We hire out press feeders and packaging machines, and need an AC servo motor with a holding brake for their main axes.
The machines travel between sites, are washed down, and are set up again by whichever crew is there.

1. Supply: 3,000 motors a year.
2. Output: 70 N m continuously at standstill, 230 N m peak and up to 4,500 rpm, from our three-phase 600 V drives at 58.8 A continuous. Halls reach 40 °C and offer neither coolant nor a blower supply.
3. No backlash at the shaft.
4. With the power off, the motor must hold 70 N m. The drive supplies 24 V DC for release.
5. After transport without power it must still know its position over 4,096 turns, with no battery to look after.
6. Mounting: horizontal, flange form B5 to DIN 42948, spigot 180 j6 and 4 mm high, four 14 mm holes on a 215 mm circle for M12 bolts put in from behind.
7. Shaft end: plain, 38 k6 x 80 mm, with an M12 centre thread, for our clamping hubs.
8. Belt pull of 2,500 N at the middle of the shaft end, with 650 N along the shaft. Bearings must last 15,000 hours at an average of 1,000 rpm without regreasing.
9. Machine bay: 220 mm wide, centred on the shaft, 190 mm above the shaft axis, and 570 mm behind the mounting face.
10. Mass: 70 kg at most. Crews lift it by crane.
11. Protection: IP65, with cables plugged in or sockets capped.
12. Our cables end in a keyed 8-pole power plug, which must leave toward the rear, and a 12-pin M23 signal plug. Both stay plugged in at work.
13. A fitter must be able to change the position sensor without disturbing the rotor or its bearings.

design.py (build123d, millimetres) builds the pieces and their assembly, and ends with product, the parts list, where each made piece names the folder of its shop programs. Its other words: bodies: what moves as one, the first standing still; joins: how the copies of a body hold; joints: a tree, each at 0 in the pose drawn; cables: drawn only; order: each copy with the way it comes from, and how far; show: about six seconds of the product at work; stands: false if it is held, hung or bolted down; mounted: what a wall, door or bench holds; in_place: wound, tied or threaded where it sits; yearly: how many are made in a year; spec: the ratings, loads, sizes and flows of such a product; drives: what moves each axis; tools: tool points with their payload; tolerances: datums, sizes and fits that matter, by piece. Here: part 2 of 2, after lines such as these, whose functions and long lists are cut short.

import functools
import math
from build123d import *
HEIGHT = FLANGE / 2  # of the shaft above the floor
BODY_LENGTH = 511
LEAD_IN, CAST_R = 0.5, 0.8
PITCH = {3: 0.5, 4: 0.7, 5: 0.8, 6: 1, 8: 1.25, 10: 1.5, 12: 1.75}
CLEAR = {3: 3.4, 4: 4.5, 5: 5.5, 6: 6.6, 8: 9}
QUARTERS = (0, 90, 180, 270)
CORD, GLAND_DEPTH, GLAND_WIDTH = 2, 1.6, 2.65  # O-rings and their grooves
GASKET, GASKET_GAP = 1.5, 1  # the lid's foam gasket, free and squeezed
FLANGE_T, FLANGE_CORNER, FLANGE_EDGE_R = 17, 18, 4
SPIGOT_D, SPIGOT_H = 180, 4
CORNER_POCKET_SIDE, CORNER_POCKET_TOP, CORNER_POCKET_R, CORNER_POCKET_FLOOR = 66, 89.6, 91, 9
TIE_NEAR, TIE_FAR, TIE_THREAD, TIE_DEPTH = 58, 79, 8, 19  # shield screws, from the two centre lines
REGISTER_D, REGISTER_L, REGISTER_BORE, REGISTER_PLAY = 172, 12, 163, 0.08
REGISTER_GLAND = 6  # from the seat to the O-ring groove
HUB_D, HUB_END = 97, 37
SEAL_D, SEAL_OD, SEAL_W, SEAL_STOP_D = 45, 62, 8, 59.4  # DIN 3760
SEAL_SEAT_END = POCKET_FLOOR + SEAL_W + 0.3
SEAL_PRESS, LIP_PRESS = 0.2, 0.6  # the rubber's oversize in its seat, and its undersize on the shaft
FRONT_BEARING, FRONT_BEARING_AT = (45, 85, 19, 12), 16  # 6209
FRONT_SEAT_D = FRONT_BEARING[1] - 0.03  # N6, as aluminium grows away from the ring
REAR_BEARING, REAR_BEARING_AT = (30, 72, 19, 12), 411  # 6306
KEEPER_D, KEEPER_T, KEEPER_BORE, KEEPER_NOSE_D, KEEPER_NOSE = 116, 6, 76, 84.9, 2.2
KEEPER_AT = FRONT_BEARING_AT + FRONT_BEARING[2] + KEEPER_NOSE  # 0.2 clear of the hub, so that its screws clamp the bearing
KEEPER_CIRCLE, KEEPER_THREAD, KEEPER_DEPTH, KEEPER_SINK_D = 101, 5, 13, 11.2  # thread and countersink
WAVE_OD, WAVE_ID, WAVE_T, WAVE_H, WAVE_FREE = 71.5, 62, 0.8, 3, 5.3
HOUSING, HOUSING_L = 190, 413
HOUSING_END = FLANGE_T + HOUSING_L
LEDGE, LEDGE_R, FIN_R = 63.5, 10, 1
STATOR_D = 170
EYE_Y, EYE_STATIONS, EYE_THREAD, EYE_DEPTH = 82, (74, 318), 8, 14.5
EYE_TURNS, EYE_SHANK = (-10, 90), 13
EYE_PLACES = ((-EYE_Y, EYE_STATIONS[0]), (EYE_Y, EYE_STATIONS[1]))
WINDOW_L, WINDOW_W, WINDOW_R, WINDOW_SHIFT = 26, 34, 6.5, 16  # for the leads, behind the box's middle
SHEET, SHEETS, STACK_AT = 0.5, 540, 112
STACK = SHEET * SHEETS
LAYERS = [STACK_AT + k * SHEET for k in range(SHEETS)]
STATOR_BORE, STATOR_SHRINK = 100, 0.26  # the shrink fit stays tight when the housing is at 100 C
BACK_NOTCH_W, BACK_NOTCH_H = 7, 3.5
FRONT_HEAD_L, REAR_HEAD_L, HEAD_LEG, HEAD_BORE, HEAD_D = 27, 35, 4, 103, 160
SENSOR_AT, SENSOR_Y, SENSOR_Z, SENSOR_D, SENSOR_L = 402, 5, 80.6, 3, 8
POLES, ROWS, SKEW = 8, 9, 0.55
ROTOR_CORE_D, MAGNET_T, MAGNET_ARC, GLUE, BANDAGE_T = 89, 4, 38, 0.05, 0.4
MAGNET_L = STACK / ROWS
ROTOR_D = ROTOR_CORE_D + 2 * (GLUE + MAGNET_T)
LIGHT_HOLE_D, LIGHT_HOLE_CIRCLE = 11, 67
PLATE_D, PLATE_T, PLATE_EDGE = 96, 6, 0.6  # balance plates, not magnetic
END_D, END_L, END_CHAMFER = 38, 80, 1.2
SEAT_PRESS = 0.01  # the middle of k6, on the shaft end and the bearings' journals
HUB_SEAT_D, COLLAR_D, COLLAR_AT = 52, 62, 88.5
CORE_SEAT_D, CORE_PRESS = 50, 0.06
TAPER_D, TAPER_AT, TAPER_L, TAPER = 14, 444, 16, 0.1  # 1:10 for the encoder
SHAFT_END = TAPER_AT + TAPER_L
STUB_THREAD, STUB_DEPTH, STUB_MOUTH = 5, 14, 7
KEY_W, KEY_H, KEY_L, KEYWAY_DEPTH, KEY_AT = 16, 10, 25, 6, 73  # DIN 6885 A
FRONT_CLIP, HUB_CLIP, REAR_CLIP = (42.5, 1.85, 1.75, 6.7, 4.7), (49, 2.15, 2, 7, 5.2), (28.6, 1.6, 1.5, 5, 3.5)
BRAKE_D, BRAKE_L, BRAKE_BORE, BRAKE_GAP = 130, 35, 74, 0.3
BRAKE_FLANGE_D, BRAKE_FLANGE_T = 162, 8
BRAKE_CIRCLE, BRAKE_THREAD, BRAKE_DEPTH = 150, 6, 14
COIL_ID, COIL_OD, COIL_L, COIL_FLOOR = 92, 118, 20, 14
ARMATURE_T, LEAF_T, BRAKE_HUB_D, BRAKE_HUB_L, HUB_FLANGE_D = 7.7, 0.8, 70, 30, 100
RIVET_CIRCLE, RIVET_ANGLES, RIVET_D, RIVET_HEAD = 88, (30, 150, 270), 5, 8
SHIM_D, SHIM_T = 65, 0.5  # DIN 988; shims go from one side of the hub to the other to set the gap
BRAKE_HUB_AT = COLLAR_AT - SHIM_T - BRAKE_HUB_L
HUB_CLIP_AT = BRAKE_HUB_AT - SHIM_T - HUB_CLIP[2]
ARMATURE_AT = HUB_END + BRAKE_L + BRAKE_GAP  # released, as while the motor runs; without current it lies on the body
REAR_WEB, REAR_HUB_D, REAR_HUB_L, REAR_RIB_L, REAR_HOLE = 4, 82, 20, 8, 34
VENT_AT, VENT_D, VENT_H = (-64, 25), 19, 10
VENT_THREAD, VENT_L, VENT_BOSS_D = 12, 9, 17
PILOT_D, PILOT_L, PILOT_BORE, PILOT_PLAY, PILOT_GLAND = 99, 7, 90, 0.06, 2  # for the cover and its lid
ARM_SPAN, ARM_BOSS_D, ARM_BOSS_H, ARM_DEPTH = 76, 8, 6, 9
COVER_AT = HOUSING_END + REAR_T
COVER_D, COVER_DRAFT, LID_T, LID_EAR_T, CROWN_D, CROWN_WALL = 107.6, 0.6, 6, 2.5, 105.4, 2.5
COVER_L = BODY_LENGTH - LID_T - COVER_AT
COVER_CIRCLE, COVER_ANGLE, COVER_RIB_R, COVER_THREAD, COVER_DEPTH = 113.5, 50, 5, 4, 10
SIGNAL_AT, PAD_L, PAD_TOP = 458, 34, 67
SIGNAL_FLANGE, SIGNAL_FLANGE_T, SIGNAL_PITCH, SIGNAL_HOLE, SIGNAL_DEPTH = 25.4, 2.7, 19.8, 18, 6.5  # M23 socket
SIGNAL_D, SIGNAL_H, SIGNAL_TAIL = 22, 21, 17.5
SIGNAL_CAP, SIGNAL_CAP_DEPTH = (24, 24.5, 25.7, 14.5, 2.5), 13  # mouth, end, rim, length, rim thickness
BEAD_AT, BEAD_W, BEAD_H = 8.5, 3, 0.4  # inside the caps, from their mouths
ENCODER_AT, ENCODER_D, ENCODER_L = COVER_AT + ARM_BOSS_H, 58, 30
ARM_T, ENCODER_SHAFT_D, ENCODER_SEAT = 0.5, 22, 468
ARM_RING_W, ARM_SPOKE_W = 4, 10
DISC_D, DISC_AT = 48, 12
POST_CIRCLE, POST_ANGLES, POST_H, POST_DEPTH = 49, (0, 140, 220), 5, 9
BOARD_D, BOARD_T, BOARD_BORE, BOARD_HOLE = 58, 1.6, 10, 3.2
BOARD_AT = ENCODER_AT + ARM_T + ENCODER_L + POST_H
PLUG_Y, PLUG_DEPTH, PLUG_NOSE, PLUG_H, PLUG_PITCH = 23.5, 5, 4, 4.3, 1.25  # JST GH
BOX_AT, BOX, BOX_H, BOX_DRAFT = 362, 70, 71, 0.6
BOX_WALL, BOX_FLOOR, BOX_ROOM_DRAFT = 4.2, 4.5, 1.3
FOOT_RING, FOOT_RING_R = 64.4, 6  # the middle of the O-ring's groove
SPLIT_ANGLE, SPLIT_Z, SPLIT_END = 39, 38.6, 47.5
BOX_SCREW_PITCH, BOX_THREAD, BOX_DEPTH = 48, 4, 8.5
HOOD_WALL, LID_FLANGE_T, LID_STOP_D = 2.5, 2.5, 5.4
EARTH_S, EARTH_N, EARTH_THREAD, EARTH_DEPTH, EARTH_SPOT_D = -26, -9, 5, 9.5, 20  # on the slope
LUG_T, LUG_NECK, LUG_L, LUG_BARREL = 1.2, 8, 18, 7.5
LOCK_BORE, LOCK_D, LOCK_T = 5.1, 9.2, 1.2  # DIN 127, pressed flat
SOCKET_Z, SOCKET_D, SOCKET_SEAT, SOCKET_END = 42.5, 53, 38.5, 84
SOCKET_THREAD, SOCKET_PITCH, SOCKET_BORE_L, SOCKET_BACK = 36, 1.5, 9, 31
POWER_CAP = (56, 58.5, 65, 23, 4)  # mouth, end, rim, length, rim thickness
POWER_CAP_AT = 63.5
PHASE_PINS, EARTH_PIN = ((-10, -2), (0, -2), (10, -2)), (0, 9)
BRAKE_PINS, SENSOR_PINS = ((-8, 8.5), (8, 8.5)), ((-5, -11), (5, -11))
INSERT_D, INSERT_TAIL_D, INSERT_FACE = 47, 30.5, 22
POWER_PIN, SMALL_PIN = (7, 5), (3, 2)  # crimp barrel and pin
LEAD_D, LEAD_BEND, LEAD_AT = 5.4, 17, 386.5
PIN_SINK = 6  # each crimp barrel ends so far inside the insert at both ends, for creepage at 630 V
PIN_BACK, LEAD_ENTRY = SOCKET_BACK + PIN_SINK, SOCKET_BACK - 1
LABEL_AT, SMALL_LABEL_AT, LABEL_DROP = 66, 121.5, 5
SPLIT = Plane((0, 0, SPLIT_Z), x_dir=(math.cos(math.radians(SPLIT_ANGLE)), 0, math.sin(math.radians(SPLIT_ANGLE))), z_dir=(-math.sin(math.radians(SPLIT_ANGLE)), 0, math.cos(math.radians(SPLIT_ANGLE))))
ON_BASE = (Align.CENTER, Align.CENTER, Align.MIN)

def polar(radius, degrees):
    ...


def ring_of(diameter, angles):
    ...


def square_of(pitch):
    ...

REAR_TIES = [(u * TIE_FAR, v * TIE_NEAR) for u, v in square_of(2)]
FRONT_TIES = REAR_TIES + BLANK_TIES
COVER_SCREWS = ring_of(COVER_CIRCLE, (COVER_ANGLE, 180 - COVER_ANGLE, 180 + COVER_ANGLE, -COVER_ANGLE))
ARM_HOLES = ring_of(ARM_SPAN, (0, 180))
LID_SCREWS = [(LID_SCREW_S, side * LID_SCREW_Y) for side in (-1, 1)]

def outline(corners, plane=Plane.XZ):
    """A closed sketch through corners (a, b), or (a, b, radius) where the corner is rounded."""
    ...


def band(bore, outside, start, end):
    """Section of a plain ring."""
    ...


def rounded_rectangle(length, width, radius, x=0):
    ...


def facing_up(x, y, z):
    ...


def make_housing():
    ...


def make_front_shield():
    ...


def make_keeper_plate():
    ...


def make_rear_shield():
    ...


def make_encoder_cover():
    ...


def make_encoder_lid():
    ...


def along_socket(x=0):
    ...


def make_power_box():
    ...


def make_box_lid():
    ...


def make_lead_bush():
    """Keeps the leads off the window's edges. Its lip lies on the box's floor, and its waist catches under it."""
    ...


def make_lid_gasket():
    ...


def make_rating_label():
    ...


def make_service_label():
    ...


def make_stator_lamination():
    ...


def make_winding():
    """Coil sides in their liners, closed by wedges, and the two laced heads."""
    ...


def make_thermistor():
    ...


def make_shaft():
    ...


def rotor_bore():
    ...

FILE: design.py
def make_rotor_lamination():
    with BuildPart() as sheet:
        with BuildSketch():
            Circle(ROTOR_CORE_D / 2)
            add(rotor_bore(), mode=Mode.SUBTRACT)
            with PolarLocations(LIGHT_HOLE_CIRCLE / 2, POLES):
                Circle(LIGHT_HOLE_D / 2, mode=Mode.SUBTRACT)  # under the poles' middles, where little flux runs
        extrude(amount=SHEET)
    return sheet.part


def ring_corners(bore, outside, width, edge):
    a, b = bore / 2, outside / 2
    return [(a + edge, 0), (b - edge, 0), (b, edge), (b, width - edge), (b - edge, width), (a + edge, width), (a, width - edge), (a, edge)]


def make_balance_plate():
    with BuildPart() as plate:
        revolve(outline(ring_corners(CORE_SEAT_D, PLATE_D, PLATE_T, PLATE_EDGE)), Axis.Z)
    return plate.part


def make_magnet():
    with BuildPart() as magnet:
        revolve(Rot(0, 0, -MAGNET_ARC / 2) * band(ROTOR_D - 2 * MAGNET_T, ROTOR_D, GLUE, MAGNET_L - GLUE), Axis.Z, MAGNET_ARC)
    return magnet.part


def make_bandage():
    with BuildPart() as bandage:
        revolve(band(ROTOR_D, ROTOR_D + 2 * BANDAGE_T, 0, STACK), Axis.Z)
    return bandage.part


# ---------------------------------------------------------------- Bearings, seals and standard parts


def make_inner_ring(bore, outside, width, ball):
    middle = (bore + outside) / 4
    with BuildPart() as ring:
        revolve(outline(ring_corners(bore, 2 * middle - 0.6 * ball, width, 0.7)), Axis.Z)
        with Locations((0, 0, width / 2)):
            Torus(middle, ball / 2 + 0.03, mode=Mode.SUBTRACT)
    return ring.part


def make_outer_ring(bore, outside, width, ball):
    """With its balls and its two seals."""
    middle = (bore + outside) / 4
    with BuildPart() as ring:
        revolve(outline(ring_corners(2 * middle + 0.6 * ball, outside, width, 0.7)), Axis.Z)
        for z in (0.8, width - 1.8):
            revolve(band(2 * middle - 0.6 * ball + 0.06, 2 * middle + 0.7 * ball, z, z + 1), Axis.Z)
        with Locations((0, 0, width / 2)):
            with PolarLocations(middle, int(math.pi * middle / ball), 10):
                Sphere(ball / 2)
    return ring.part


def make_circlip(groove, _width, thickness, lug, wide):
    inner, gap, ear = groove / 2, 5.6, 5
    with BuildPart() as ring:
        with BuildSketch():
            with Locations((0, 0.2 * wide)):
                Circle(inner + 0.8 * wide)
            with Locations((0, -0.6 * inner)):
                Rectangle(gap + 2 * ear, inner + lug, align=(Align.CENTER, Align.MAX))
            Circle(inner + lug, mode=Mode.INTERSECT)
            Circle(inner, mode=Mode.SUBTRACT)
            Rectangle(gap, inner + 2 * lug, align=(Align.CENTER, Align.MAX), mode=Mode.SUBTRACT)
            across = (gap + ear) / 2
            with Locations([(side * across, -math.sqrt((inner + lug - 2.5) ** 2 - across**2)) for side in (-1, 1)]):
                Circle(1.1, mode=Mode.SUBTRACT)  # for the pliers
        extrude(amount=thickness)
    return ring.part


def make_wave_washer():
    def crest_line(radius):
        wave = (WAVE_H - WAVE_T) / 2
        return Edge.make_spline([(*polar(radius, a), wave + wave * math.cos(math.radians(3 * a))) for a in range(0, 360, 10)], periodic=True)

    with BuildPart() as washer:
        extrude(Face.make_surface_from_curves(crest_line(WAVE_ID / 2), crest_line(WAVE_OD / 2)), amount=WAVE_T, dir=(0, 0, 1))
    return washer.part


def make_shaft_seal():
    r, w = (SEAL_D - LIP_PRESS) / 2, SEAL_W
    h = (SEAL_OD + SEAL_PRESS) / 2 - r
    case = [(0.93, 0), (1, 0.1), (1, 0.9), (0.93, 1), (0.76, 1), (0.72, 0.95), (0.72, 0.28)]
    lip = [(0.3, 0.28), (0.25, 0.42), (0.3, 0.56), (0.42, 0.6), (0.42, 0.74), (0.36, 0.88), (0.3, 0.95), (0.23, 0.95), (0, 0.72), (0.205, 0.28), (0, 0.1), (0, 0.04), (0.22, 0.06), (0.4, 0.1), (0.48, 0)]
    with BuildPart() as seal:
        revolve(outline([(r + a * h, b * w) for a, b in case] + [(r + a * w, b * w) for a, b in lip]), Axis.Z)
    return seal.part


def make_o_ring(seat):
    with BuildPart() as ring:
        Torus(seat / 2 - GLAND_DEPTH / 2, CORD / 2)
    return ring.part


def make_box_ring():
    """A round O-ring as it lies in the square groove."""
    with BuildPart() as ring:
        with BuildSketch(Plane.XZ):
            with Locations((FOOT_RING / 2, 0)):
                Circle(CORD / 2)
        sweep(path=rounded_rectangle(FOOT_RING, FOOT_RING, FOOT_RING_R).wire())
    return ring.part


def make_lock_washer():
    with BuildPart() as washer:
        revolve(band(LOCK_BORE, LOCK_D, 0, LOCK_T), Axis.Z, 352)
    return washer.part


def make_key():
    with BuildPart() as key:
        with BuildSketch():
            SlotOverall(KEY_L, KEY_W, rotation=90)
        extrude(amount=KEY_H)
        chamfer(key.edges().filter_by(Plane.XY), 0.4)
    return key.part


def make_shim():
    with BuildPart() as shim:
        revolve(band(HUB_SEAT_D + 0.1, SHIM_D, 0, SHIM_T), Axis.Z)
    return shim.part


HEADS = {3: (5.5, 2.5), 4: (7, 3), 5: (8.5, 4), 6: (10, 5), 8: (13, 6)}  # ISO 4762: head and key


def make_cap_screw(d, length):
    head, key = HEADS[d]
    with BuildPart() as screw:
        revolve(outline([(0, -length), (0.4 * d, -length), (d / 2, 0.1 * d - length), (d / 2, 0), (head / 2, 0), (head / 2, 0.92 * d), (head / 2 - 0.08 * d, d), (0, d)]), Axis.Z)
        with BuildSketch(Plane.XY.offset(d)):
            RegularPolygon(key / 2, 6, major_radius=False)
        extrude(amount=-0.55 * d, mode=Mode.SUBTRACT)
    return screw.part


def make_sunk_screw(d, length):
    head = KEEPER_SINK_D
    with BuildPart() as screw:
        revolve(outline([(0, -length), (0.4 * d, -length), (d / 2, 0.1 * d - length), (d / 2, (d - head) / 2), (head / 2, 0), (0, 0)]), Axis.Z)
        with BuildSketch():
            RegularPolygon(0.3 * d, 6, major_radius=False)
        extrude(amount=-0.45 * d, mode=Mode.SUBTRACT)
    return screw.part


def make_eye_bolt():
    shank, collar, collar_h, outer, inner = EYE_SHANK, 20, 6, 36, 20  # DIN 580 M8
    wire = (outer - inner) / 2
    with BuildPart() as bolt:
        revolve(outline([(0, -shank), (EYE_THREAD / 2 - 0.7, -shank), (EYE_THREAD / 2, 0.7 - shank), (EYE_THREAD / 2, 0), (collar / 2 - 1.6, 0), (collar / 2, 0.4), (collar / 2, 0.5 * collar_h), (0.28 * wire, 1.2 * collar_h), (0, 1.2 * collar_h)]), Axis.Z)
        with Locations(Location((0, 0, outer / 2 + 0.2), (90, 0, 0))):
            Torus(outer / 2 - wire / 2, wire / 2)
    return bolt.part


def make_vent():
    """Evens out the pressure in the sealed housing as it warms and cools."""
    with BuildPart() as vent:
        revolve(outline([(2, -VENT_L), (VENT_THREAD / 2 - 0.8, -VENT_L), (VENT_THREAD / 2, 0.8 - VENT_L), (VENT_THREAD / 2, 0), (VENT_D / 2, 0), (VENT_D / 2, VENT_H, 3), (0, VENT_H), (0, VENT_H - 3), (2, VENT_H - 3)]), Axis.Z)
    return vent.part


# ---------------------------------------------------------------- Brake


def make_brake_body():
    a, b, pilot = BRAKE_BORE / 2, BRAKE_D / 2, KEEPER_D / 2 + 0.04
    with BuildPart() as body:
        revolve(outline([(a, KEEPER_T + 1), (pilot, KEEPER_T + 1), (pilot, LEAD_IN), (pilot + LEAD_IN, 0), (BRAKE_FLANGE_D / 2, 0), (BRAKE_FLANGE_D / 2, BRAKE_FLANGE_T), (b, BRAKE_FLANGE_T), (b, BRAKE_L), (a, BRAKE_L)]), Axis.Z)
        revolve(band(COIL_ID, COIL_OD, COIL_FLOOR, BRAKE_L), Axis.Z, mode=Mode.SUBTRACT)
        with Locations([(x, y, BRAKE_FLANGE_T) for x, y in ring_of(BRAKE_CIRCLE, QUARTERS)]):
            Hole(CLEAR[BRAKE_THREAD] / 2, BRAKE_FLANGE_T)
    return body.part


def make_brake_coil():
    with BuildPart() as coil:
        revolve(band(COIL_ID, COIL_OD, 0, COIL_L), Axis.Z)
    return coil.part


def brake_rivet(head):
    """Through the hub's flange, with its sunk head at z = head."""
    foot = head - (BRAKE_HUB_AT + BRAKE_HUB_L - ARMATURE_AT - ARMATURE_T - LEAF_T)
    with BuildPart() as rivet:
        revolve(outline([(0, foot), (RIVET_D / 2, foot), (RIVET_D / 2, head - (RIVET_HEAD - RIVET_D) / 2), (RIVET_HEAD / 2, head), (0, head)]), Axis.Z)
    return rivet.part


def make_brake_armature():
    """Steel ring with the riveted leaf spring that draws it back to the hub."""
    with BuildPart() as armature:
        revolve(outline(ring_corners(BRAKE_BORE + 2, BRAKE_D, ARMATURE_T, LEAD_IN)), Axis.Z)
        revolve(band(BRAKE_BORE + 6, HUB_FLANGE_D, ARMATURE_T, ARMATURE_T + LEAF_T), Axis.Z)
        with Locations(ring_of(RIVET_CIRCLE, RIVET_ANGLES)):
            add(brake_rivet(BRAKE_HUB_AT + BRAKE_HUB_L - ARMATURE_AT))
    return armature.part


def make_brake_hub():
    a, flange = HUB_SEAT_D / 2, ARMATURE_AT + ARMATURE_T + LEAF_T - BRAKE_HUB_AT
    with BuildPart() as hub:
        revolve(outline([(a, 0), (BRAKE_HUB_D / 2, 0), (BRAKE_HUB_D / 2, flange), (HUB_FLANGE_D / 2, flange), (HUB_FLANGE_D / 2, BRAKE_HUB_L), (a + LEAD_IN, BRAKE_HUB_L), (a, BRAKE_HUB_L - LEAD_IN)]), Axis.Z)
        Box(KEY_W + 0.04, a + KEY_H - KEYWAY_DEPTH + 0.3, BRAKE_HUB_L, align=(Align.CENTER, Align.MIN, Align.MIN), mode=Mode.SUBTRACT)
        with Locations(ring_of(RIVET_CIRCLE, RIVET_ANGLES)):
            add(brake_rivet(BRAKE_HUB_L), mode=Mode.SUBTRACT)
    return hub.part


# ---------------------------------------------------------------- Encoder


def make_encoder_body():
    r, bore = ENCODER_D / 2, ENCODER_SHAFT_D / 2 + 0.03
    with BuildPart() as body:
        revolve(outline([(bore, 0), (r, 0), (r, ENCODER_L, 1), (bore, ENCODER_L), (bore, DISC_AT + 3), (r - 3, DISC_AT + 3), (r - 3, DISC_AT - 2), (bore + 4, DISC_AT - 2), (bore + 4, DISC_AT - 0.05), (bore, DISC_AT - 0.05)]), Axis.Z)
        with Locations([(x, y, ENCODER_L) for x, y in ring_of(POST_CIRCLE, POST_ANGLES)]):
            Cylinder(2.8, POST_H, align=ON_BASE)
        with Locations([(x, y, ENCODER_L + POST_H) for x, y in ring_of(POST_CIRCLE, POST_ANGLES)]):
            Hole(1.5, POST_DEPTH)
    return body.part


def make_encoder_shaft():
    """With its code disc; the origin is the body's."""
    start, r = ENCODER_AT + ARM_T, ENCODER_SHAFT_D / 2
    cone = lambda z: TAPER_D / 2 - (start + z - TAPER_AT) * TAPER / 2
    floor, seat = SHAFT_END + 1 - start, ENCODER_SEAT - start
    with BuildPart() as shaft:
        revolve(outline([(cone(0), 0), (r, 0), (r, DISC_AT), (DISC_D / 2, DISC_AT), (DISC_D / 2, DISC_AT + 1), (r, DISC_AT + 1), (r, ENCODER_L), (5, ENCODER_L), (5, seat), (CLEAR[STUB_THREAD] / 2, seat), (CLEAR[STUB_THREAD] / 2, floor), (cone(floor), floor)]), Axis.Z)
    return shaft.part


def make_torque_arm():
    """The ring flexes between its two spokes and its two ears, so that the encoder follows the shaft as the housing grows."""
    with BuildPart() as arm:
        with BuildSketch():
            Circle((ARM_SPAN + ARM_RING_W) / 2)
            Circle((ARM_SPAN - ARM_RING_W) / 2, mode=Mode.SUBTRACT)
            Rectangle(ARM_SPOKE_W, ARM_SPAN)
            with Locations(ARM_HOLES):
                Circle(ARM_BOSS_D / 2 + 1)
            Circle(ENCODER_D / 2 - 2)
            Circle(ENCODER_SHAFT_D / 2 + 4, mode=Mode.SUBTRACT)
            with Locations(ARM_HOLES):
                Circle(CLEAR[3] / 2, mode=Mode.SUBTRACT)
        extrude(amount=ARM_T)
    return arm.part


def make_encoder_board():
    with BuildPart() as board:
        with BuildSketch():
            Circle(BOARD_D / 2)
            Circle(BOARD_BORE / 2, mode=Mode.SUBTRACT)  # a key reaches the central screw
            with Locations(ring_of(POST_CIRCLE, POST_ANGLES)):
                Circle(BOARD_HOLE / 2, mode=Mode.SUBTRACT)
        extrude(amount=BOARD_T)
    return board.part


def make_board_plug(ways):
    """A side-entry header with its latched plug; the wires leave toward +y."""
    width = (ways + 2.6) * PLUG_PITCH
    with BuildPart() as plug:
        Box(width, PLUG_DEPTH, PLUG_H, align=ON_BASE)
        with Locations((0, PLUG_DEPTH / 2, 0.6)):
            Box(width - 2, 2 * PLUG_NOSE, PLUG_H - 1.2, align=ON_BASE)
    return plug.part


# ---------------------------------------------------------------- Sockets and caps


def cap_groove(r, mouth):
    """Corners of the groove in a socket into which its cap's bead snaps."""
    start, end = mouth + BEAD_AT - BEAD_W / 2, mouth + BEAD_AT + BEAD_W / 2
    return [(r, start), (r - 2 * BEAD_H, start + BEAD_H), (r - 2 * BEAD_H, end - BEAD_H), (r, end)]


def make_power_socket():
    """Shell; z runs outward from its seat in the box."""
    back, end, r = SOCKET_BACK - SOCKET_SEAT, SOCKET_END - SOCKET_SEAT, SOCKET_D / 2
    tail, collar = SOCKET_THREAD / 2, POWER_CAP_AT - SOCKET_SEAT
    with BuildPart() as shell:
        revolve(outline([(INSERT_TAIL_D / 2, back), (tail - LEAD_IN, back), (tail, back + 1), (tail, 0), (r, 0), *cap_groove(r, collar), (r, end - 1), (r - 1, end),
                         (INSERT_D / 2, end), (INSERT_D / 2, 4), (INSERT_TAIL_D / 2, 4)]), Axis.Z)
        with Locations((-INSERT_D / 2, 0, INSERT_FACE)):
            Box(4, 3, end - INSERT_FACE - 2, align=ON_BASE)  # the key
    return shell.part


def make_power_insert():
    back = SOCKET_BACK - SOCKET_SEAT
    with BuildPart() as insert:
        revolve(outline([(0, back), (INSERT_TAIL_D / 2, back), (INSERT_TAIL_D / 2, 4), (INSERT_D / 2, 4), (INSERT_D / 2, INSERT_FACE), (0, INSERT_FACE)]), Axis.Z)
        for pins, d in (((*PHASE_PINS, EARTH_PIN), POWER_PIN[0]), (BRAKE_PINS + SENSOR_PINS, SMALL_PIN[0])):
            with Locations([(-z, y) for y, z in pins]):
                Hole(d / 2)
    return insert.part


def make_contact(barrel, pin):
    face, tip = INSERT_FACE + SOCKET_SEAT - PIN_SINK - PIN_BACK, SOCKET_END - 4 - PIN_BACK
    with BuildPart() as contact:
        revolve(outline([(0, 0), (barrel / 2, 0), (barrel / 2, face), (pin / 2, face), (pin / 2, tip, 0.4 * pin), (0, tip)]), Axis.Z)
    return contact.part


def make_signal_socket():
    r, mouth = SIGNAL_D / 2, SIGNAL_D / 2 - 2
    with BuildPart() as socket:
        extrude(rounded_rectangle(SIGNAL_FLANGE, SIGNAL_FLANGE, 2.8), amount=SIGNAL_FLANGE_T)
        revolve(outline([(0, -SIGNAL_TAIL), (SIGNAL_HOLE / 2 - 0.1, -SIGNAL_TAIL), (SIGNAL_HOLE / 2 - 0.1, 1), (r, 1), *cap_groove(r, SIGNAL_H - SIGNAL_CAP_DEPTH), (r, SIGNAL_H - LEAD_IN), (r - LEAD_IN, SIGNAL_H), (mouth, SIGNAL_H), (mouth, SIGNAL_H - 9), (0, SIGNAL_H - 9)]), Axis.Z)
        with Locations([(x, y, SIGNAL_H - 9) for x, y in ring_of(13, range(0, 360, 40)) + ring_of(5, range(0, 360, 120))]):
            Cylinder(0.5, 6, align=ON_BASE)
        with Locations([(x, y, SIGNAL_FLANGE_T) for x, y in square_of(SIGNAL_PITCH)]):
            Hole(1.6, SIGNAL_FLANGE_T)
    return socket.part


def make_cap(grip, depth, mouth, end, rim, length, rim_t):
    """A push-on protective cap; z = 0 is its mouth."""
    bead = [(grip / 2, BEAD_AT + BEAD_W / 2), (grip / 2 - BEAD_H, BEAD_AT + BEAD_W / 4), (grip / 2 - BEAD_H, BEAD_AT - BEAD_W / 4), (grip / 2, BEAD_AT - BEAD_W / 2)]
    with BuildPart() as cap:
        revolve(outline([(grip / 2, 0), (mouth / 2, 0), (end / 2, length - rim_t), (rim / 2, length - rim_t, 0.4), (rim / 2, length, 1), (0, length), (0, depth), (grip / 2, depth), *bead]), Axis.Z)
    return cap.part


def make_earth_lug():
    with BuildPart() as lug:
        with BuildSketch():
            Circle(5)
            Rectangle(LUG_NECK + 1, 6, align=(Align.MIN, Align.CENTER))
            Circle(2.65, mode=Mode.SUBTRACT)
        extrude(amount=LUG_T)
        with BuildSketch(Plane.YZ.offset(LUG_NECK)):
            with Locations((0, LUG_BARREL / 2)):
                Circle(LUG_BARREL / 2)
        extrude(amount=LUG_L - LUG_NECK)
    return lug.part


# ---------------------------------------------------------------- Assembly

MOTOR = Plane((0, 0, HEIGHT), x_dir=(0, 1, 0), z_dir=(1, 0, 0)).location
BOX_FOOT = Pos(BOX_AT, 0, HEIGHT + HOUSING / 2)
SLOPE = BOX_FOOT * SPLIT.location
PAD = MOTOR * facing_up(0, PAD_TOP, SIGNAL_AT)
REAR_CLIP_AT = REAR_BEARING_AT + REAR_BEARING[2]
ALL_POWER_PINS, ALL_SMALL_PINS = (*PHASE_PINS, EARTH_PIN), BRAKE_PINS + SENSOR_PINS


def at(station, x=0, y=0, turn=0):
    return MOTOR * Location((x, y, station), (0, 0, turn))


def facing_front(station, x=0, y=0):
    return at(station, x, y) * Rot(180, 0, 0)


def on_side(station):
    return Location((station, -HOUSING / 2, HEIGHT - LABEL_DROP), (90, 0, 0))


if __name__ == "__main__":
    stator_lamination, rotor_lamination, magnet, balance_plate = make_stator_lamination(), make_rotor_lamination(), make_magnet(), make_balance_plate()
    shield_screw, brake_screw, keeper_screw = make_cap_screw(TIE_THREAD, 25), make_cap_screw(BRAKE_THREAD, 20), make_sunk_screw(KEEPER_THREAD, 16)
    cover_screw, box_screw, small_screw = make_cap_screw(COVER_THREAD, 75), make_cap_screw(BOX_THREAD, 12), make_cap_screw(3, 8)
    shim, lid_screw = make_shim(), make_cap_screw(3, 10)
    shield_ring, cover_ring, eye_bolt, rating_label = make_o_ring(REGISTER_D), make_o_ring(PILOT_D), make_eye_bolt(), make_rating_label()
    power_contact, small_contact = make_contact(*POWER_PIN), make_contact(*SMALL_PIN)
    register_ring, pilot_ring = REGISTER_GLAND + GLAND_WIDTH / 2, PILOT_GLAND + GLAND_WIDTH / 2
    assembly = Compound(children=[
        at(FLANGE_T) * make_housing(),  # Housing-1
        *[at(station) * stator_lamination for station in LAYERS],  # Stator lamination
        at(STACK_AT) * make_winding(),  # Stator winding-1
        at(SENSOR_AT, SENSOR_Y, SENSOR_Z) * make_thermistor(),  # Thermistor-1
        at(0) * make_shaft(),  # Shaft-1
        *[at(station) * balance_plate for station in (STACK_AT - PLATE_T, STACK_AT + STACK)],  # Balance plate
        *[at(station) * rotor_lamination for station in LAYERS],  # Rotor lamination
        *[at(STACK_AT + row * MAGNET_L, turn=pole * 360 / POLES + (row - ROWS // 2) * SKEW) * magnet for row in range(ROWS) for pole in range(POLES)],  # Rotor magnet
        at(STACK_AT) * make_bandage(),  # Rotor bandage-1
        *[at(station - SHIM_T) * shim for station in (COLLAR_AT, BRAKE_HUB_AT)],  # Brake shim
        MOTOR * facing_up(0, HUB_SEAT_D / 2 - KEYWAY_DEPTH, KEY_AT) * make_key(),  # Brake key-1
        at(BRAKE_HUB_AT) * make_brake_hub(),  # Brake hub-1
        at(ARMATURE_AT) * make_brake_armature(),  # Brake armature-1
        at(HUB_CLIP_AT) * make_circlip(*HUB_CLIP),  # Hub circlip-1
        at(REAR_BEARING_AT) * make_inner_ring(*REAR_BEARING),  # Rear bearing inner ring-1
        at(REAR_BEARING_AT) * make_outer_ring(*REAR_BEARING),  # Rear bearing outer ring-1
        at(REAR_CLIP_AT) * make_circlip(*REAR_CLIP),  # Rear circlip-1
        at(0) * make_front_shield(),  # Front shield-1
        at(FRONT_BEARING_AT) * make_inner_ring(*FRONT_BEARING),  # Front bearing inner ring-1
        at(FRONT_BEARING_AT) * make_outer_ring(*FRONT_BEARING),  # Front bearing outer ring-1
        at(KEEPER_AT) * make_keeper_plate(),  # Keeper plate-1
        *[at(KEEPER_AT + KEEPER_T, x, y) * keeper_screw for x, y in ring_of(KEEPER_CIRCLE, QUARTERS)],  # Keeper screw, thread lock
        at(HUB_END) * make_brake_body(),  # Brake body-1
        at(HUB_END + COIL_FLOOR) * make_brake_coil(),  # Brake coil-1
        *[at(HUB_END + BRAKE_FLANGE_T, x, y) * brake_screw for x, y in ring_of(BRAKE_CIRCLE, QUARTERS)],  # Brake screw, thread lock
        at(FRONT_BEARING_AT - FRONT_CLIP[2]) * make_circlip(*FRONT_CLIP),  # Front circlip-1
        at(SEAL_SEAT_END - SEAL_W) * make_shaft_seal(),  # Shaft seal-1
        *[at(station) * shield_ring for station in (FLANGE_T + register_ring, HOUSING_END - register_ring)],  # Shield O-ring
        at(HOUSING_END) * make_rear_shield(),  # Rear shield-1
        at(REAR_CLIP_AT) * make_wave_washer(),  # Wave washer-1
        at(COVER_AT, *VENT_AT) * make_vent(),  # Vent plug-1
        *[facing_front(CORNER_POCKET_FLOOR, x, y) * shield_screw for x, y in FRONT_TIES],  # Front shield screw, thread lock
        *[at(COVER_AT, x, y) * shield_screw for x, y in REAR_TIES],  # Rear shield screw, thread lock
        BOX_FOOT * Pos(0, 0, GLAND_DEPTH / 2) * make_box_ring(),  # Box O-ring-1
        BOX_FOOT * make_power_box(),  # Power box-1
        BOX_FOOT * Pos(WINDOW_SHIFT, 0) * make_lead_bush(),  # Lead bush-1
        *[BOX_FOOT * Pos(x, y, BOX_FLOOR) * box_screw for x, y in square_of(BOX_SCREW_PITCH)],  # Box screw, thread lock

        BOX_FOOT * along_socket(SOCKET_SEAT) * make_power_socket(),  # Power socket-1
        BOX_FOOT * along_socket(SOCKET_SEAT) * make_power_insert(),  # Power socket insert-1
        *[BOX_FOOT * along_socket(PIN_BACK) * Pos(-z, y) * power_contact for y, z in ALL_POWER_PINS],  # Power contact
        *[BOX_FOOT * along_socket(PIN_BACK) * Pos(-z, y) * small_contact for y, z in ALL_SMALL_PINS],  # Control contact
        BOX_FOOT * along_socket(POWER_CAP_AT) * make_cap(SOCKET_D, SOCKET_END - POWER_CAP_AT, *POWER_CAP),  # Power socket cap-1
        SLOPE * Pos(EARTH_S, 0, EARTH_N) * make_earth_lug(),  # Earth lug-1
        SLOPE * Pos(EARTH_S, 0, EARTH_N + LUG_T) * make_lock_washer(),  # Earth lock washer-1
        SLOPE * Pos(EARTH_S, 0, EARTH_N + LUG_T + LOCK_T) * make_cap_screw(EARTH_THREAD, 10),  # Earth screw-1
        SLOPE * Pos(0, 0, (GASKET_GAP - GASKET) / 2) * make_lid_gasket(),  # Lid gasket-1
        SLOPE * Pos(0, 0, GASKET_GAP) * make_box_lid(),  # Box lid-1
        *[SLOPE * Pos(s, y, GASKET_GAP + LID_FLANGE_T) * lid_screw for s, y in LID_SCREWS],  # Lid screw, thread lock
        at(ENCODER_AT) * make_torque_arm(),  # Encoder torque arm-1
        at(ENCODER_AT + ARM_T) * make_encoder_body(),  # Encoder body-1
        at(ENCODER_AT + ARM_T) * make_encoder_shaft(),  # Encoder shaft-1
        at(ENCODER_SEAT) * make_cap_screw(STUB_THREAD, 20),  # Encoder screw, thread lock-1
        *[at(ENCODER_AT + ARM_T, x, y) * small_screw for x, y in ARM_HOLES],  # Arm screw, thread lock
        at(BOARD_AT) * make_encoder_board(),  # Encoder board-1
        at(BOARD_AT + BOARD_T, 0, PLUG_Y) * make_board_plug(8),  # Signal plug-1
        at(BOARD_AT + BOARD_T, 0, -PLUG_Y, 180) * make_board_plug(7),  # Scanner plug-1
        *[at(BOARD_AT + BOARD_T, x, y) * small_screw for x, y in ring_of(POST_CIRCLE, POST_ANGLES)],  # Board screw, thread lock
        at(COVER_AT) * make_encoder_cover(),  # Encoder cover-1
        *[at(station) * cover_ring for station in (COVER_AT + pilot_ring, COVER_AT + COVER_L - pilot_ring)],  # Cover O-ring
        at(COVER_AT + COVER_L) * make_encoder_lid(),  # Encoder lid-1
        *[at(COVER_AT + COVER_L + LID_EAR_T, x, y) * cover_screw for x, y in COVER_SCREWS],  # Cover screw, thread lock
        PAD * make_signal_socket(),  # Signal socket-1
        *[PAD * Pos(x, y, SIGNAL_FLANGE_T) * small_screw for x, y in square_of(SIGNAL_PITCH)],  # Socket screw, thread lock
        PAD * Pos(0, 0, SIGNAL_H - SIGNAL_CAP_DEPTH) * make_cap(SIGNAL_D, SIGNAL_CAP_DEPTH, *SIGNAL_CAP),  # Signal socket cap-1
        *[Location((station, y, HEIGHT + LEDGE), (0, 0, turn)) * eye_bolt for (y, station), turn in zip(EYE_PLACES, EYE_TURNS)],  # Lifting eye
        *[place * rating_label for place in (on_side(LABEL_AT), Pos(LABEL_AT, 0, HEIGHT + HOUSING / 2))],  # Rating label
        on_side(SMALL_LABEL_AT) * make_service_label(),  # Service label-1
    ])


# ---------------------------------------------------------------- Product

FRONT, REAR, UP, DOWN, NEAR = [-1, 0, 0], [1, 0, 0], [0, 0, 1], [0, 0, -1], [0, -1, 0]
OFF_SLOPE, UP_SLOPE = list(SPLIT.z_dir), list(SPLIT.x_dir)


def copies(name, count):
    return [f"{name}-{k + 1}" for k in range(count)]


def put(names, way, travel):
    return {"put": [names] if isinstance(names, str) else names, "from": way, "travel": travel}


def made(folder, material, finish):
    return {"folder": folder, "material": material, "finish": finish}


def bought(name, material, finish, grams, **more):
    return {"bought": name, "material": material, "finish": finish, "grams": grams, **more}


def screw(name, finish="zinc steel"):
    return {"bought": name, "finish": finish}


def band_on(d, z, size):
    return {"at": [*polar(d / 2, 10), z], "size": size}


def fit(d, z, size):
    return band_on(d, z, size) | {"ra": 0.8}


def in_motor(station, y, z, way):
    return ["frame", [station, y, HEIGHT + z], way]


def in_box(x, y, z, way):
    return in_motor(BOX_AT + x, y, HOUSING / 2 + z, way)


def into_contact(y, z):
    return [in_box(x, y, SOCKET_Z + z, REAR) for x in (LEAD_ENTRY, PIN_BACK)]


def phase_lead(y, z):
    rise = SOCKET_Z + z - LEAD_BEND
    return [in_motor(LEAD_AT, y, math.sqrt((HEAD_D / 2 - 1.5) ** 2 - y**2), UP), in_box(LEAD_ENTRY - LEAD_BEND, y, rise, UP), *into_contact(y, z)]


def earth_lead():
    lug = SPLIT.from_local_coords((EARTH_S + LUG_L, 0, EARTH_N + LUG_BARREL / 2))
    top = SOCKET_Z + EARTH_PIN[1]
    dx, dz = polar(LEAD_BEND + 3, 90 + SPLIT_ANGLE)
    return [in_box(*lug, UP_SLOPE), in_box(LEAD_ENTRY + dx, 0, top - LEAD_BEND - 3 + dz, UP_SLOPE), *into_contact(*EARTH_PIN)]


def brake_lead(y, z):
    """From the coil through the notch in the stator's back, up through the window."""
    lane, run, bend = math.copysign(1.2, y), STATOR_D / 2 - BACK_NOTCH_H / 2, 6
    start, riser = HUB_END + BRAKE_L - COIL_L / 2, WINDOW_SHIFT - WINDOW_L / 2 + bend
    return [in_motor(start, lane, BRAKE_D / 2, UP), in_motor(start, lane, run - bend, UP), in_motor(start + bend, lane, run, REAR), in_motor(STACK_AT, lane, run, REAR),
            in_motor(BOX_AT + riser - bend, lane, run, REAR), in_motor(BOX_AT + riser, lane, run + bend, UP), in_box(riser, y, 25, UP),
            in_box(riser, y, SOCKET_Z + z - 2 * bend, UP), in_box(riser + 2 * bend, y, SOCKET_Z + z, REAR), in_box(PIN_BACK, y, SOCKET_Z + z, REAR)]


def sensor_lead(y, z):
    lane, bend = SENSOR_Y + math.copysign(0.6, y), 4
    riser = LEAD_ENTRY - bend - 1
    return [in_motor(SENSOR_AT - SENSOR_L / 2, lane, SENSOR_Z, FRONT), in_motor(BOX_AT + riser + bend, lane, SENSOR_Z, FRONT), in_motor(BOX_AT + riser, lane, SENSOR_Z + bend, UP),
            in_box(riser, lane, BOX_FLOOR + 2, UP), in_box(riser, y, SOCKET_Z + z - bend - 1, UP), *into_contact(y, z)]


def signal_cable():
    plug, mouth, bend = BOARD_AT + BOARD_T + PLUG_H / 2, PLUG_Y + PLUG_DEPTH / 2 + PLUG_NOSE, 9.7
    return [in_motor(plug, 0, mouth, UP), in_motor(plug - bend, 0, mouth + bend, FRONT), in_motor(SIGNAL_AT + bend, 0, mouth + bend, FRONT), in_motor(SIGNAL_AT, 0, PAD_TOP - SIGNAL_TAIL, UP)]


def scanner_cable():
    plug, mouth, bend = BOARD_AT + BOARD_T + PLUG_H / 2, PLUG_Y + PLUG_DEPTH / 2 + PLUG_NOSE, 9
    return [in_motor(plug - 2 * bend, 0, -ENCODER_D / 2, DOWN), in_motor(plug - bend, 0, -mouth - bend, REAR), in_motor(plug, 0, -mouth, UP)]


STATOR_SHEETS, ROTOR_SHEETS, MAGNETS = copies("Stator lamination", len(LAYERS)), copies("Rotor lamination", len(LAYERS)), copies("Rotor magnet", ROWS * POLES)
SOCKET_PARTS = ["Power socket-1", "Power socket insert-1", *copies("Power contact", 4), *copies("Control contact", 4)]
BRAKE = "permanent-magnet holding brake 70 N m, 24 V, 1.29 A, 130 x 51"
ENCODER = "optical multiturn absolute encoder kit 58 mm, sine-cosine, 4096 turns by gears, 5 V"
SOCKET = "power socket 8-pole, 4 x 100 A 630 V and 4 x 10 A, keyed, with seal, IP67"
FRONT_6209, REAR_6306 = "deep groove ball bearing 6209-2RS C3, 45 x 85 x 19", "deep groove ball bearing 6306-2RS C3, 30 x 72 x 19"
J6 = [-0.013, 0.015]  # the spigot's band is 0.003 wider than ISO 286 has it
DIE_CAST, BLACK = "aluminium A380", "#1d2026 paint"

product = {
    "name": "AC servo motor with holding brake, 70 N m",
    "yearly": 3000,
    "pieces": {
        "Housing": made("housing", "aluminium 6063-T6", BLACK),  # the bore and the seats of the shields and the power box stay bare
        "Front shield": made("front_shield", "aluminium A356", BLACK),  # its whole front is masked and stays bright
        "Rear shield": made("rear_shield", DIE_CAST, BLACK),
        "Encoder cover": made("encoder_cover", DIE_CAST, BLACK),
        "Encoder lid": made("encoder_lid", DIE_CAST, BLACK),
        "Power box": made("power_box", DIE_CAST, BLACK),
        "Box lid": made("box_lid", DIE_CAST, BLACK),
        "Shaft": made("shaft", "steel C45", "bright steel"),
        "Stator lamination": made("stator_lamination", "electrical steel M400-50A", "steel"),
        "Rotor lamination": made("rotor_lamination", "electrical steel M400-50A", "steel"),
        "Balance plate": made("balance_plate", "stainless steel 303", "bright steel"),
        "Keeper plate": made("keeper_plate", "steel C45", "zinc steel"),
        "Lead bush": made("lead_bush", "silicone", "#a8482c rubber"),
        "Lid gasket": made("lid_gasket", "foam", "black rubber"),  # closed-cell, oil-resistant
        "Rating label": made("rating_label", "PET", "white plastic"),
        "Service label": made("service_label", "PET", "white plastic"),
        "Encoder board": made("encoder_board", "FR4", "green"),
        "Stator winding": bought("three-phase 8-pole stator winding of enamelled copper wire with aramid liners and wedges, class F, 600 V, 58.8 A, 70 N m", "copper, impregnated", "copper", 7200),
        "Thermistor": bought("thermistor KTY84-130 in a sleeve", "glass in PTFE", "white plastic", 0.3),
        "Rotor magnet": bought("arc magnet NdFeB N38UH, 4 x 31 x 30, radially magnetised", "neodymium", "nickel", 27.7),
        "Rotor bandage": bought("glass tape 0.2 with epoxy, two layers", "glass fibre and epoxy", "#d9c48a plastic", 62),
        "Brake body": bought(BRAKE + ", magnet body", "steel with magnet ring", "zinc steel", 2100),
        "Brake coil": bought(BRAKE + ", magnet body", "copper, potted", "copper", 550),
        "Brake armature": bought(BRAKE + ", armature and hub", "steel", "nitrided grey steel", 540),
        "Brake hub": bought(BRAKE + ", armature and hub", "stainless steel 304", "steel", 610),
        "Brake shim": bought("shim ring DIN 988 52 x 65 x 0.5", "spring steel", "bright steel", 4.7),
        "Brake key": bought("parallel key DIN 6885 A 16 x 10 x 25", "steel C45", "bright steel", 27),
        "Front bearing inner ring": bought(FRONT_6209, "bearing steel 100Cr6", "bright steel", 130),
        "Front bearing outer ring": bought(FRONT_6209, "bearing steel 100Cr6", "bright steel", 290),
        "Rear bearing inner ring": bought(REAR_6306, "bearing steel 100Cr6", "bright steel", 100),
        "Rear bearing outer ring": bought(REAR_6306, "bearing steel 100Cr6", "bright steel", 250),
        "Front circlip": bought("shaft circlip DIN 471 45 x 1.75, groove 42.5 x 1.85", "spring steel", "blackened spring steel", 7.2, flexible=True),
        "Hub circlip": bought("shaft circlip DIN 471 52 x 2, groove 49 x 2.15", "spring steel", "blackened spring steel", 11, flexible=True),
        "Rear circlip": bought("shaft circlip DIN 471 30 x 1.5, groove 28.6 x 1.6", "spring steel", "blackened spring steel", 3.3, flexible=True),
        "Wave washer": bought(f"wave spring washer for bearing 6306, {WAVE_OD} x {WAVE_ID} x {WAVE_T}, {WAVE_FREE} high when free, 150 N", "spring steel", "bright steel", 6.3),
        "Shaft seal": bought("rotary shaft seal 45 x 62 x 8, type AS, FKM", "rubber FKM", "#7a3a20 rubber", 28),
        "Shield O-ring": bought("O-ring 168 x 2, NBR", "rubber NBR", "black rubber", 2.1),
        "Cover O-ring": bought("O-ring 95 x 2, NBR", "rubber NBR", "black rubber", 1.2),
        "Box O-ring": bought("O-ring 76 x 2, NBR", "rubber NBR", "black rubber", 1),
        "Encoder body": bought(ENCODER, "aluminium", "aluminium", 150, threads=[{"male": False, "d": 3, "pitch": 0.5, "from": [x, y, ENCODER_L + POST_H], "to": [x, y, ENCODER_L + POST_H - POST_DEPTH]} for x, y in ring_of(POST_CIRCLE, POST_ANGLES)]),
        "Encoder shaft": bought(ENCODER, "stainless steel 303", "bright steel", 68),
        "Encoder torque arm": bought(ENCODER, "stainless spring steel 301", "bright steel", 11),
        "Signal plug": bought("JST GH header and latched plug, 8-pole, keyed, 1 A", "PA6", "white plastic", 0.5),
        "Scanner plug": bought("JST GH header and latched plug, 7-pole, keyed, 1 A", "PA6", "white plastic", 0.5),
        "Power socket": bought(SOCKET, "aluminium", BLACK, 70, threads=[{"male": True, "d": SOCKET_THREAD, "pitch": SOCKET_PITCH, "from": [0, 0, SOCKET_BACK - SOCKET_SEAT], "to": [0, 0, 0]}]),
        "Power socket insert": bought(SOCKET, "PA6-GF30 V0", "grey plastic", 50),
        "Power contact": bought(SOCKET, "copper alloy", "silver", 10),
        "Control contact": bought(SOCKET, "copper alloy", "gold", 1.7),
        "Signal socket": bought("M23 flange socket with seal, 12 pins, keyed, 7 A, IP67", "brass and polyamide", BLACK, 45),
        "Power socket cap": bought("protective cap 53", "LDPE", "#1d2026 plastic", 17),
        "Signal socket cap": bought("protective cap for M23", "LDPE", "#1d2026 plastic", 2),
        "Vent plug": bought("membrane vent plug M12 x 1.5 with seal, IP67", "PA6", BLACK, 4, threads=[{"male": True, "d": VENT_THREAD, "pitch": 1.5, "from": [0, 0, -VENT_L], "to": [0, 0, 0]}]),
        "Earth lug": bought("crimp ring terminal M5, bare, 10 mm2", "copper, tinned", "tin", 3),
        "Earth lock washer": bought(f"spring lock washer M5, DIN 127 B, {LOCK_BORE} x {LOCK_D} x {LOCK_T}", "spring steel", "zinc steel", 0.4),
        "Lifting eye": bought("eye bolt DIN580 M8, 140 kg, steel C15E", "forged steel C15E", BLACK, 47, threads=[{"male": True, "d": EYE_THREAD, "pitch": PITCH[EYE_THREAD], "from": [0, 0, -EYE_SHANK], "to": [0, 0, 0]}]),
        "Front shield screw, thread lock": screw("ISO4762 M8x25"),
        "Rear shield screw, thread lock": screw("ISO4762 M8x25", BLACK),
        "Keeper screw, thread lock": screw("ISO10642 M5x16"),
        "Brake screw, thread lock": screw("ISO4762 M6x20"),
        "Box screw, thread lock": screw("ISO4762 M4x12"),
        "Earth screw": screw("ISO4762 M5x10"),
        "Lid screw, thread lock": screw("ISO4762 M3x10", BLACK),
        "Encoder screw, thread lock": screw("ISO4762 M5x20"),
        "Arm screw, thread lock": screw("ISO4762 M3x8"),
        "Board screw, thread lock": screw("ISO4762 M3x8"),
        "Socket screw, thread lock": screw("ISO4762 M3x8", BLACK),
        "Cover screw, thread lock": screw("ISO4762 M4x75", BLACK),
    },
    # The shaft end is 38 k6, the bearings' journals lie in k6 and the front shield's bore is N6; each is drawn near the middle of its band
    "tolerances": {
        "Housing": {"general": "ISO 2768-mK", "features": [*[fit(REGISTER_D, z, "H7") for z in (REGISTER_L / 2, HOUSING_L - REGISTER_L / 2)], band_on(STATOR_D, HOUSING_L / 2, "H7")]},
        "Stator lamination": {"features": [band_on(STATOR_D + STATOR_SHRINK, SHEET / 2, [-0.06, 0.06])]},
        "Rotor lamination": {"features": [band_on(CORE_SEAT_D, SHEET / 2, [-0.04, 0.04])]},
        "Front shield": {"general": "ISO 2768-mK", "features": [fit(SPIGOT_D, -SPIGOT_H / 2, J6), fit(REGISTER_D - REGISTER_PLAY, FLANGE_T + REGISTER_GLAND - 1, "h7"),
                                                                fit(FRONT_SEAT_D, FRONT_BEARING_AT + 10, "js6"), fit(SEAL_OD, SEAL_SEAT_END - 3, "H8")]},
        "Rear shield": {"general": "ISO 2768-mK", "features": [fit(REGISTER_D - REGISTER_PLAY, -REGISTER_GLAND / 2, "h7"), fit(REAR_BEARING[1], -REAR_HUB_L / 2, "H6")]},
        "Shaft": {"general": "ISO 2768-mK", "features": [fit(END_D + SEAT_PRESS, -END_L / 2, "js6"), fit(FRONT_BEARING[0] + SEAT_PRESS, FRONT_BEARING_AT + 10, "js5"),
                                                         fit(REAR_BEARING[0] + SEAT_PRESS, REAR_BEARING_AT + 10, "js5"), fit(CORE_SEAT_D + CORE_PRESS, STACK_AT + STACK / 2, "js5")]},
        "Balance plate": {"general": "ISO 2768-mK", "features": [fit(CORE_SEAT_D, PLATE_T / 2, "H6")]},
    },
    "bodies": {
        "frame": ["Housing-1"],
        "rotor": ["Shaft-1", *ROTOR_SHEETS, *MAGNETS, *copies("Balance plate", 2), "Rotor bandage-1", *copies("Brake shim", 2), "Brake key-1", "Brake hub-1", "Brake armature-1", "Hub circlip-1", "Front circlip-1", "Rear circlip-1",
                  "Front bearing inner ring-1", "Rear bearing inner ring-1", "Encoder shaft-1", "Encoder screw, thread lock-1"],
    },
    "joins": [
        *[[sheet, "Housing-1", "press"] for sheet in STATOR_SHEETS],  # the housing is shrunk on at 150 C
        *[[part, "Shaft-1", "press"] for part in (*ROTOR_SHEETS, *copies("Balance plate", 2), "Front bearing inner ring-1", "Rear bearing inner ring-1")],
        *[[MAGNETS[int((LAYERS[k] - STACK_AT) // MAGNET_L) * POLES + k % POLES], sheet, "glue"] for k, sheet in enumerate(ROTOR_SHEETS)],  # each magnet is glued to all the sheets under it
        *[["Rotor bandage-1", name, "glue"] for name in MAGNETS],
        *[["Stator winding-1", sheet, "glue"] for sheet in STATOR_SHEETS],  # impregnating resin
        ["Thermistor-1", "Stator winding-1", "glue"],
        ["Front bearing outer ring-1", "Front shield-1", "press"],
        ["Shaft seal-1", "Front shield-1", "press"],
        ["Lead bush-1", "Power box-1", "snap"],
        ["Power socket cap-1", "Power socket-1", "snap"],
        ["Signal socket cap-1", "Signal socket-1", "snap"],
        ["Signal plug-1", "Encoder board-1", "solder"],
        ["Scanner plug-1", "Encoder board-1", "solder"],
        *[[label, "Housing-1", "glue"] for label in (*copies("Rating label", 2), "Service label-1")],
    ],
    "joints": [{"name": "shaft", "type": "hinge", "on": "frame", "moves": "rotor", "at": [0, 0, HEIGHT], "axis": REAR}],
    "drives": [{"joint": "shaft", "by": ["Stator winding-1", "Rotor magnet-1"], "rated": 70, "peak": 230, "speed": 4500 * 6, "brake": True}],
    "tools": [{"on": "Shaft-1", "at": [-END_L / 2, 0, HEIGHT], "payload_kg": 10}],  # a pulley or coupling on the shaft end
    # Supply, all from the drive in its cabinet:
    #   600 V three-phase, 58.8 A lasting and about four times that for a moment: inverter - power contacts 1 to 3 - three leads of 10 mm2 - winding, star point inside its head.
    #   Earth: power contact 4 - lead of 10 mm2 - lug and earth screw in the power box - the box's bare foot - housing, stator and shields.
    #   24 V, 1.29 A: brake output - control contacts 1 and 2 - two leads of 0.75 mm2 - brake coil.
    #   Temperature input, 2 mA: control contacts 3 and 4 - two leads - thermistor in the rear winding head.
    #   7 to 12 V, 0.1 A, sine, cosine and RS-485: signal socket - 8-core cable - encoder board - 5 V by a 7-core cable - encoder.
    #   The stop button, safe torque-off and the brake coil's varistor belong to the drive.
    "cables": [
        *[{"d": LEAD_D, "finish": colour, "through": phase_lead(*pin)} for pin, colour in zip(PHASE_PINS, ("brown rubber", "black rubber", "grey rubber"))],
        {"d": LEAD_D, "finish": "#8fb52a rubber", "through": earth_lead()},
        *[{"d": 1.7, "finish": colour, "through": brake_lead(*pin)} for pin, colour in zip(BRAKE_PINS, ("red rubber", "blue rubber"))],
        *[{"d": 1, "finish": "white rubber", "through": sensor_lead(*pin)} for pin in SENSOR_PINS],
        {"d": 3.2, "finish": "grey rubber", "through": signal_cable()},
        {"d": 2.6, "finish": "grey rubber", "through": scanner_cable()},
    ],
    "order": [
        {"put": ["Housing-1"]},
        {"group": "stator", "steps": [
            {"put": STATOR_SHEETS[:1]},
            *[put(sheet, REAR, 10) for sheet in STATOR_SHEETS[1:]],
            {"put": ["Stator winding-1"], "in_place": "wound"},
            put("Thermistor-1", UP, 10)]},
        put("@stator", REAR, 480),  # into the hot housing, against a stop of the fixture
        {"group": "rotor", "steps": [
            {"put": ["Shaft-1"]},
            put("Balance plate-1", REAR, SHAFT_END - STACK_AT + 10),
            *[put(sheet, REAR, SHAFT_END - station + 2) for station, sheet in zip(LAYERS, ROTOR_SHEETS)],
            put("Balance plate-2", REAR, 85),
            *[put(name, [0, *polar(1, k * 360 / POLES)], 15) for k, name in enumerate(MAGNETS)],
            {"put": ["Rotor bandage-1"], "in_place": "wound"},
            put("Brake shim-1", FRONT, 175),
            put("Brake key-1", UP, 20),
            put(["Brake hub-1", "Brake armature-1"], FRONT, 175),
            put("Brake shim-2", FRONT, 145),
            put("Hub circlip-1", FRONT, 145),
            put(["Rear bearing inner ring-1", "Rear bearing outer ring-1"], REAR, 55),
            put("Rear circlip-1", REAR, 35)]},
        {"group": "drive end", "steps": [
            {"put": ["Front shield-1"]},
            put("Shield O-ring-1", REAR, 25),
            put(["Front bearing inner ring-1", "Front bearing outer ring-1"], REAR, 30),
            put("Keeper plate-1", REAR, 15),
            put(copies("Keeper screw, thread lock", 4), REAR, 25),
            put(["Brake body-1", "Brake coil-1"], REAR, 15),
            put(copies("Brake screw, thread lock", 4), REAR, 50),
            put("@rotor", REAR, 160),
            put("Front circlip-1", FRONT, 100),
            put("Shaft seal-1", FRONT, 100)]},
        put("@drive end", FRONT, 480),
        put(copies("Front shield screw, thread lock", 8), FRONT, 45),
        {"group": "rear end", "steps": [
            {"put": ["Rear shield-1"]},
            put("Shield O-ring-2", FRONT, 25),
            put("Cover O-ring-1", REAR, 20),
            put("Vent plug-1", REAR, 20),
            put("Wave washer-1", FRONT, 30)]},
        put("@rear end", REAR, 60),
        put(copies("Rear shield screw, thread lock", 4), REAR, 40),
        {"group": "power box", "steps": [{"put": ["Power box-1"]}, put("Box O-ring-1", DOWN, 10), put("Lead bush-1", UP, 85), put(SOCKET_PARTS, REAR, 25)]},  # the contacts are crimped on and clicked in once the box is on
        put("@power box", UP, 15),
        put(copies("Box screw, thread lock", 4), UP, 85),
        put("Earth lug-1", OFF_SLOPE, 25),
        put("Earth lock washer-1", OFF_SLOPE, 25),
        put("Earth screw-1", OFF_SLOPE, 30),
        put("Lid gasket-1", OFF_SLOPE, 15),
        put("Box lid-1", OFF_SLOPE, 15),
        put(copies("Lid screw, thread lock", 2), OFF_SLOPE, 50),
        put(["Encoder body-1", "Encoder shaft-1", "Encoder torque arm-1"], REAR, 25),
        put("Encoder screw, thread lock-1", REAR, 40),
        put(copies("Arm screw, thread lock", 2), REAR, 50),
        {"group": "board", "steps": [{"put": ["Encoder board-1"]}, put(["Signal plug-1", "Scanner plug-1"], REAR, 10)]},
        put("@board", REAR, 10),
        put(copies("Board screw, thread lock", 3), REAR, 20),
        {"group": "cover", "steps": [{"put": ["Encoder cover-1"]}, put("Signal socket-1", UP, 15), put(copies("Socket screw, thread lock", 4), UP, 30)]},
        put("@cover", REAR, 60),
        {"group": "lid", "steps": [{"put": ["Encoder lid-1"]}, put("Cover O-ring-2", FRONT, 15)]},
        put("@lid", REAR, 15),
        put(copies("Cover screw, thread lock", 4), REAR, 90),
        put(copies("Lifting eye", 2), UP, 50),
        put("Signal socket cap-1", UP, 18),
        put("Power socket cap-1", REAR, 30),
        put(["Rating label-1", "Service label-1"], NEAR, 10),
        put("Rating label-2", UP, 10),
    ],
    "show": [{"move": {"shaft": 270}, "seconds": 1.5}, {"move": {"shaft": -90}, "seconds": 1.5}, {"move": {"shaft": 1440}, "seconds": 3, "steady": True}],
    "stands": False,
    "mounted": ["Front shield-1"],
    "spec": {
        "size": [END_L + BODY_LENGTH, None, None],
        "grams": 58800,
        "volts": 600,
        "ip": 65,
        "rpm": 4500,
        "mates": [["Front shield-1", "PCD 215"], ["Shaft-1", "M12"]],
        "loads": [{"joint": "shaft", "newton_metres": 230}, {"on": "Shaft-1", "newtons": 2500, "way": DOWN, "at": [-END_L / 2, 0, HEIGHT]}],
    },
}
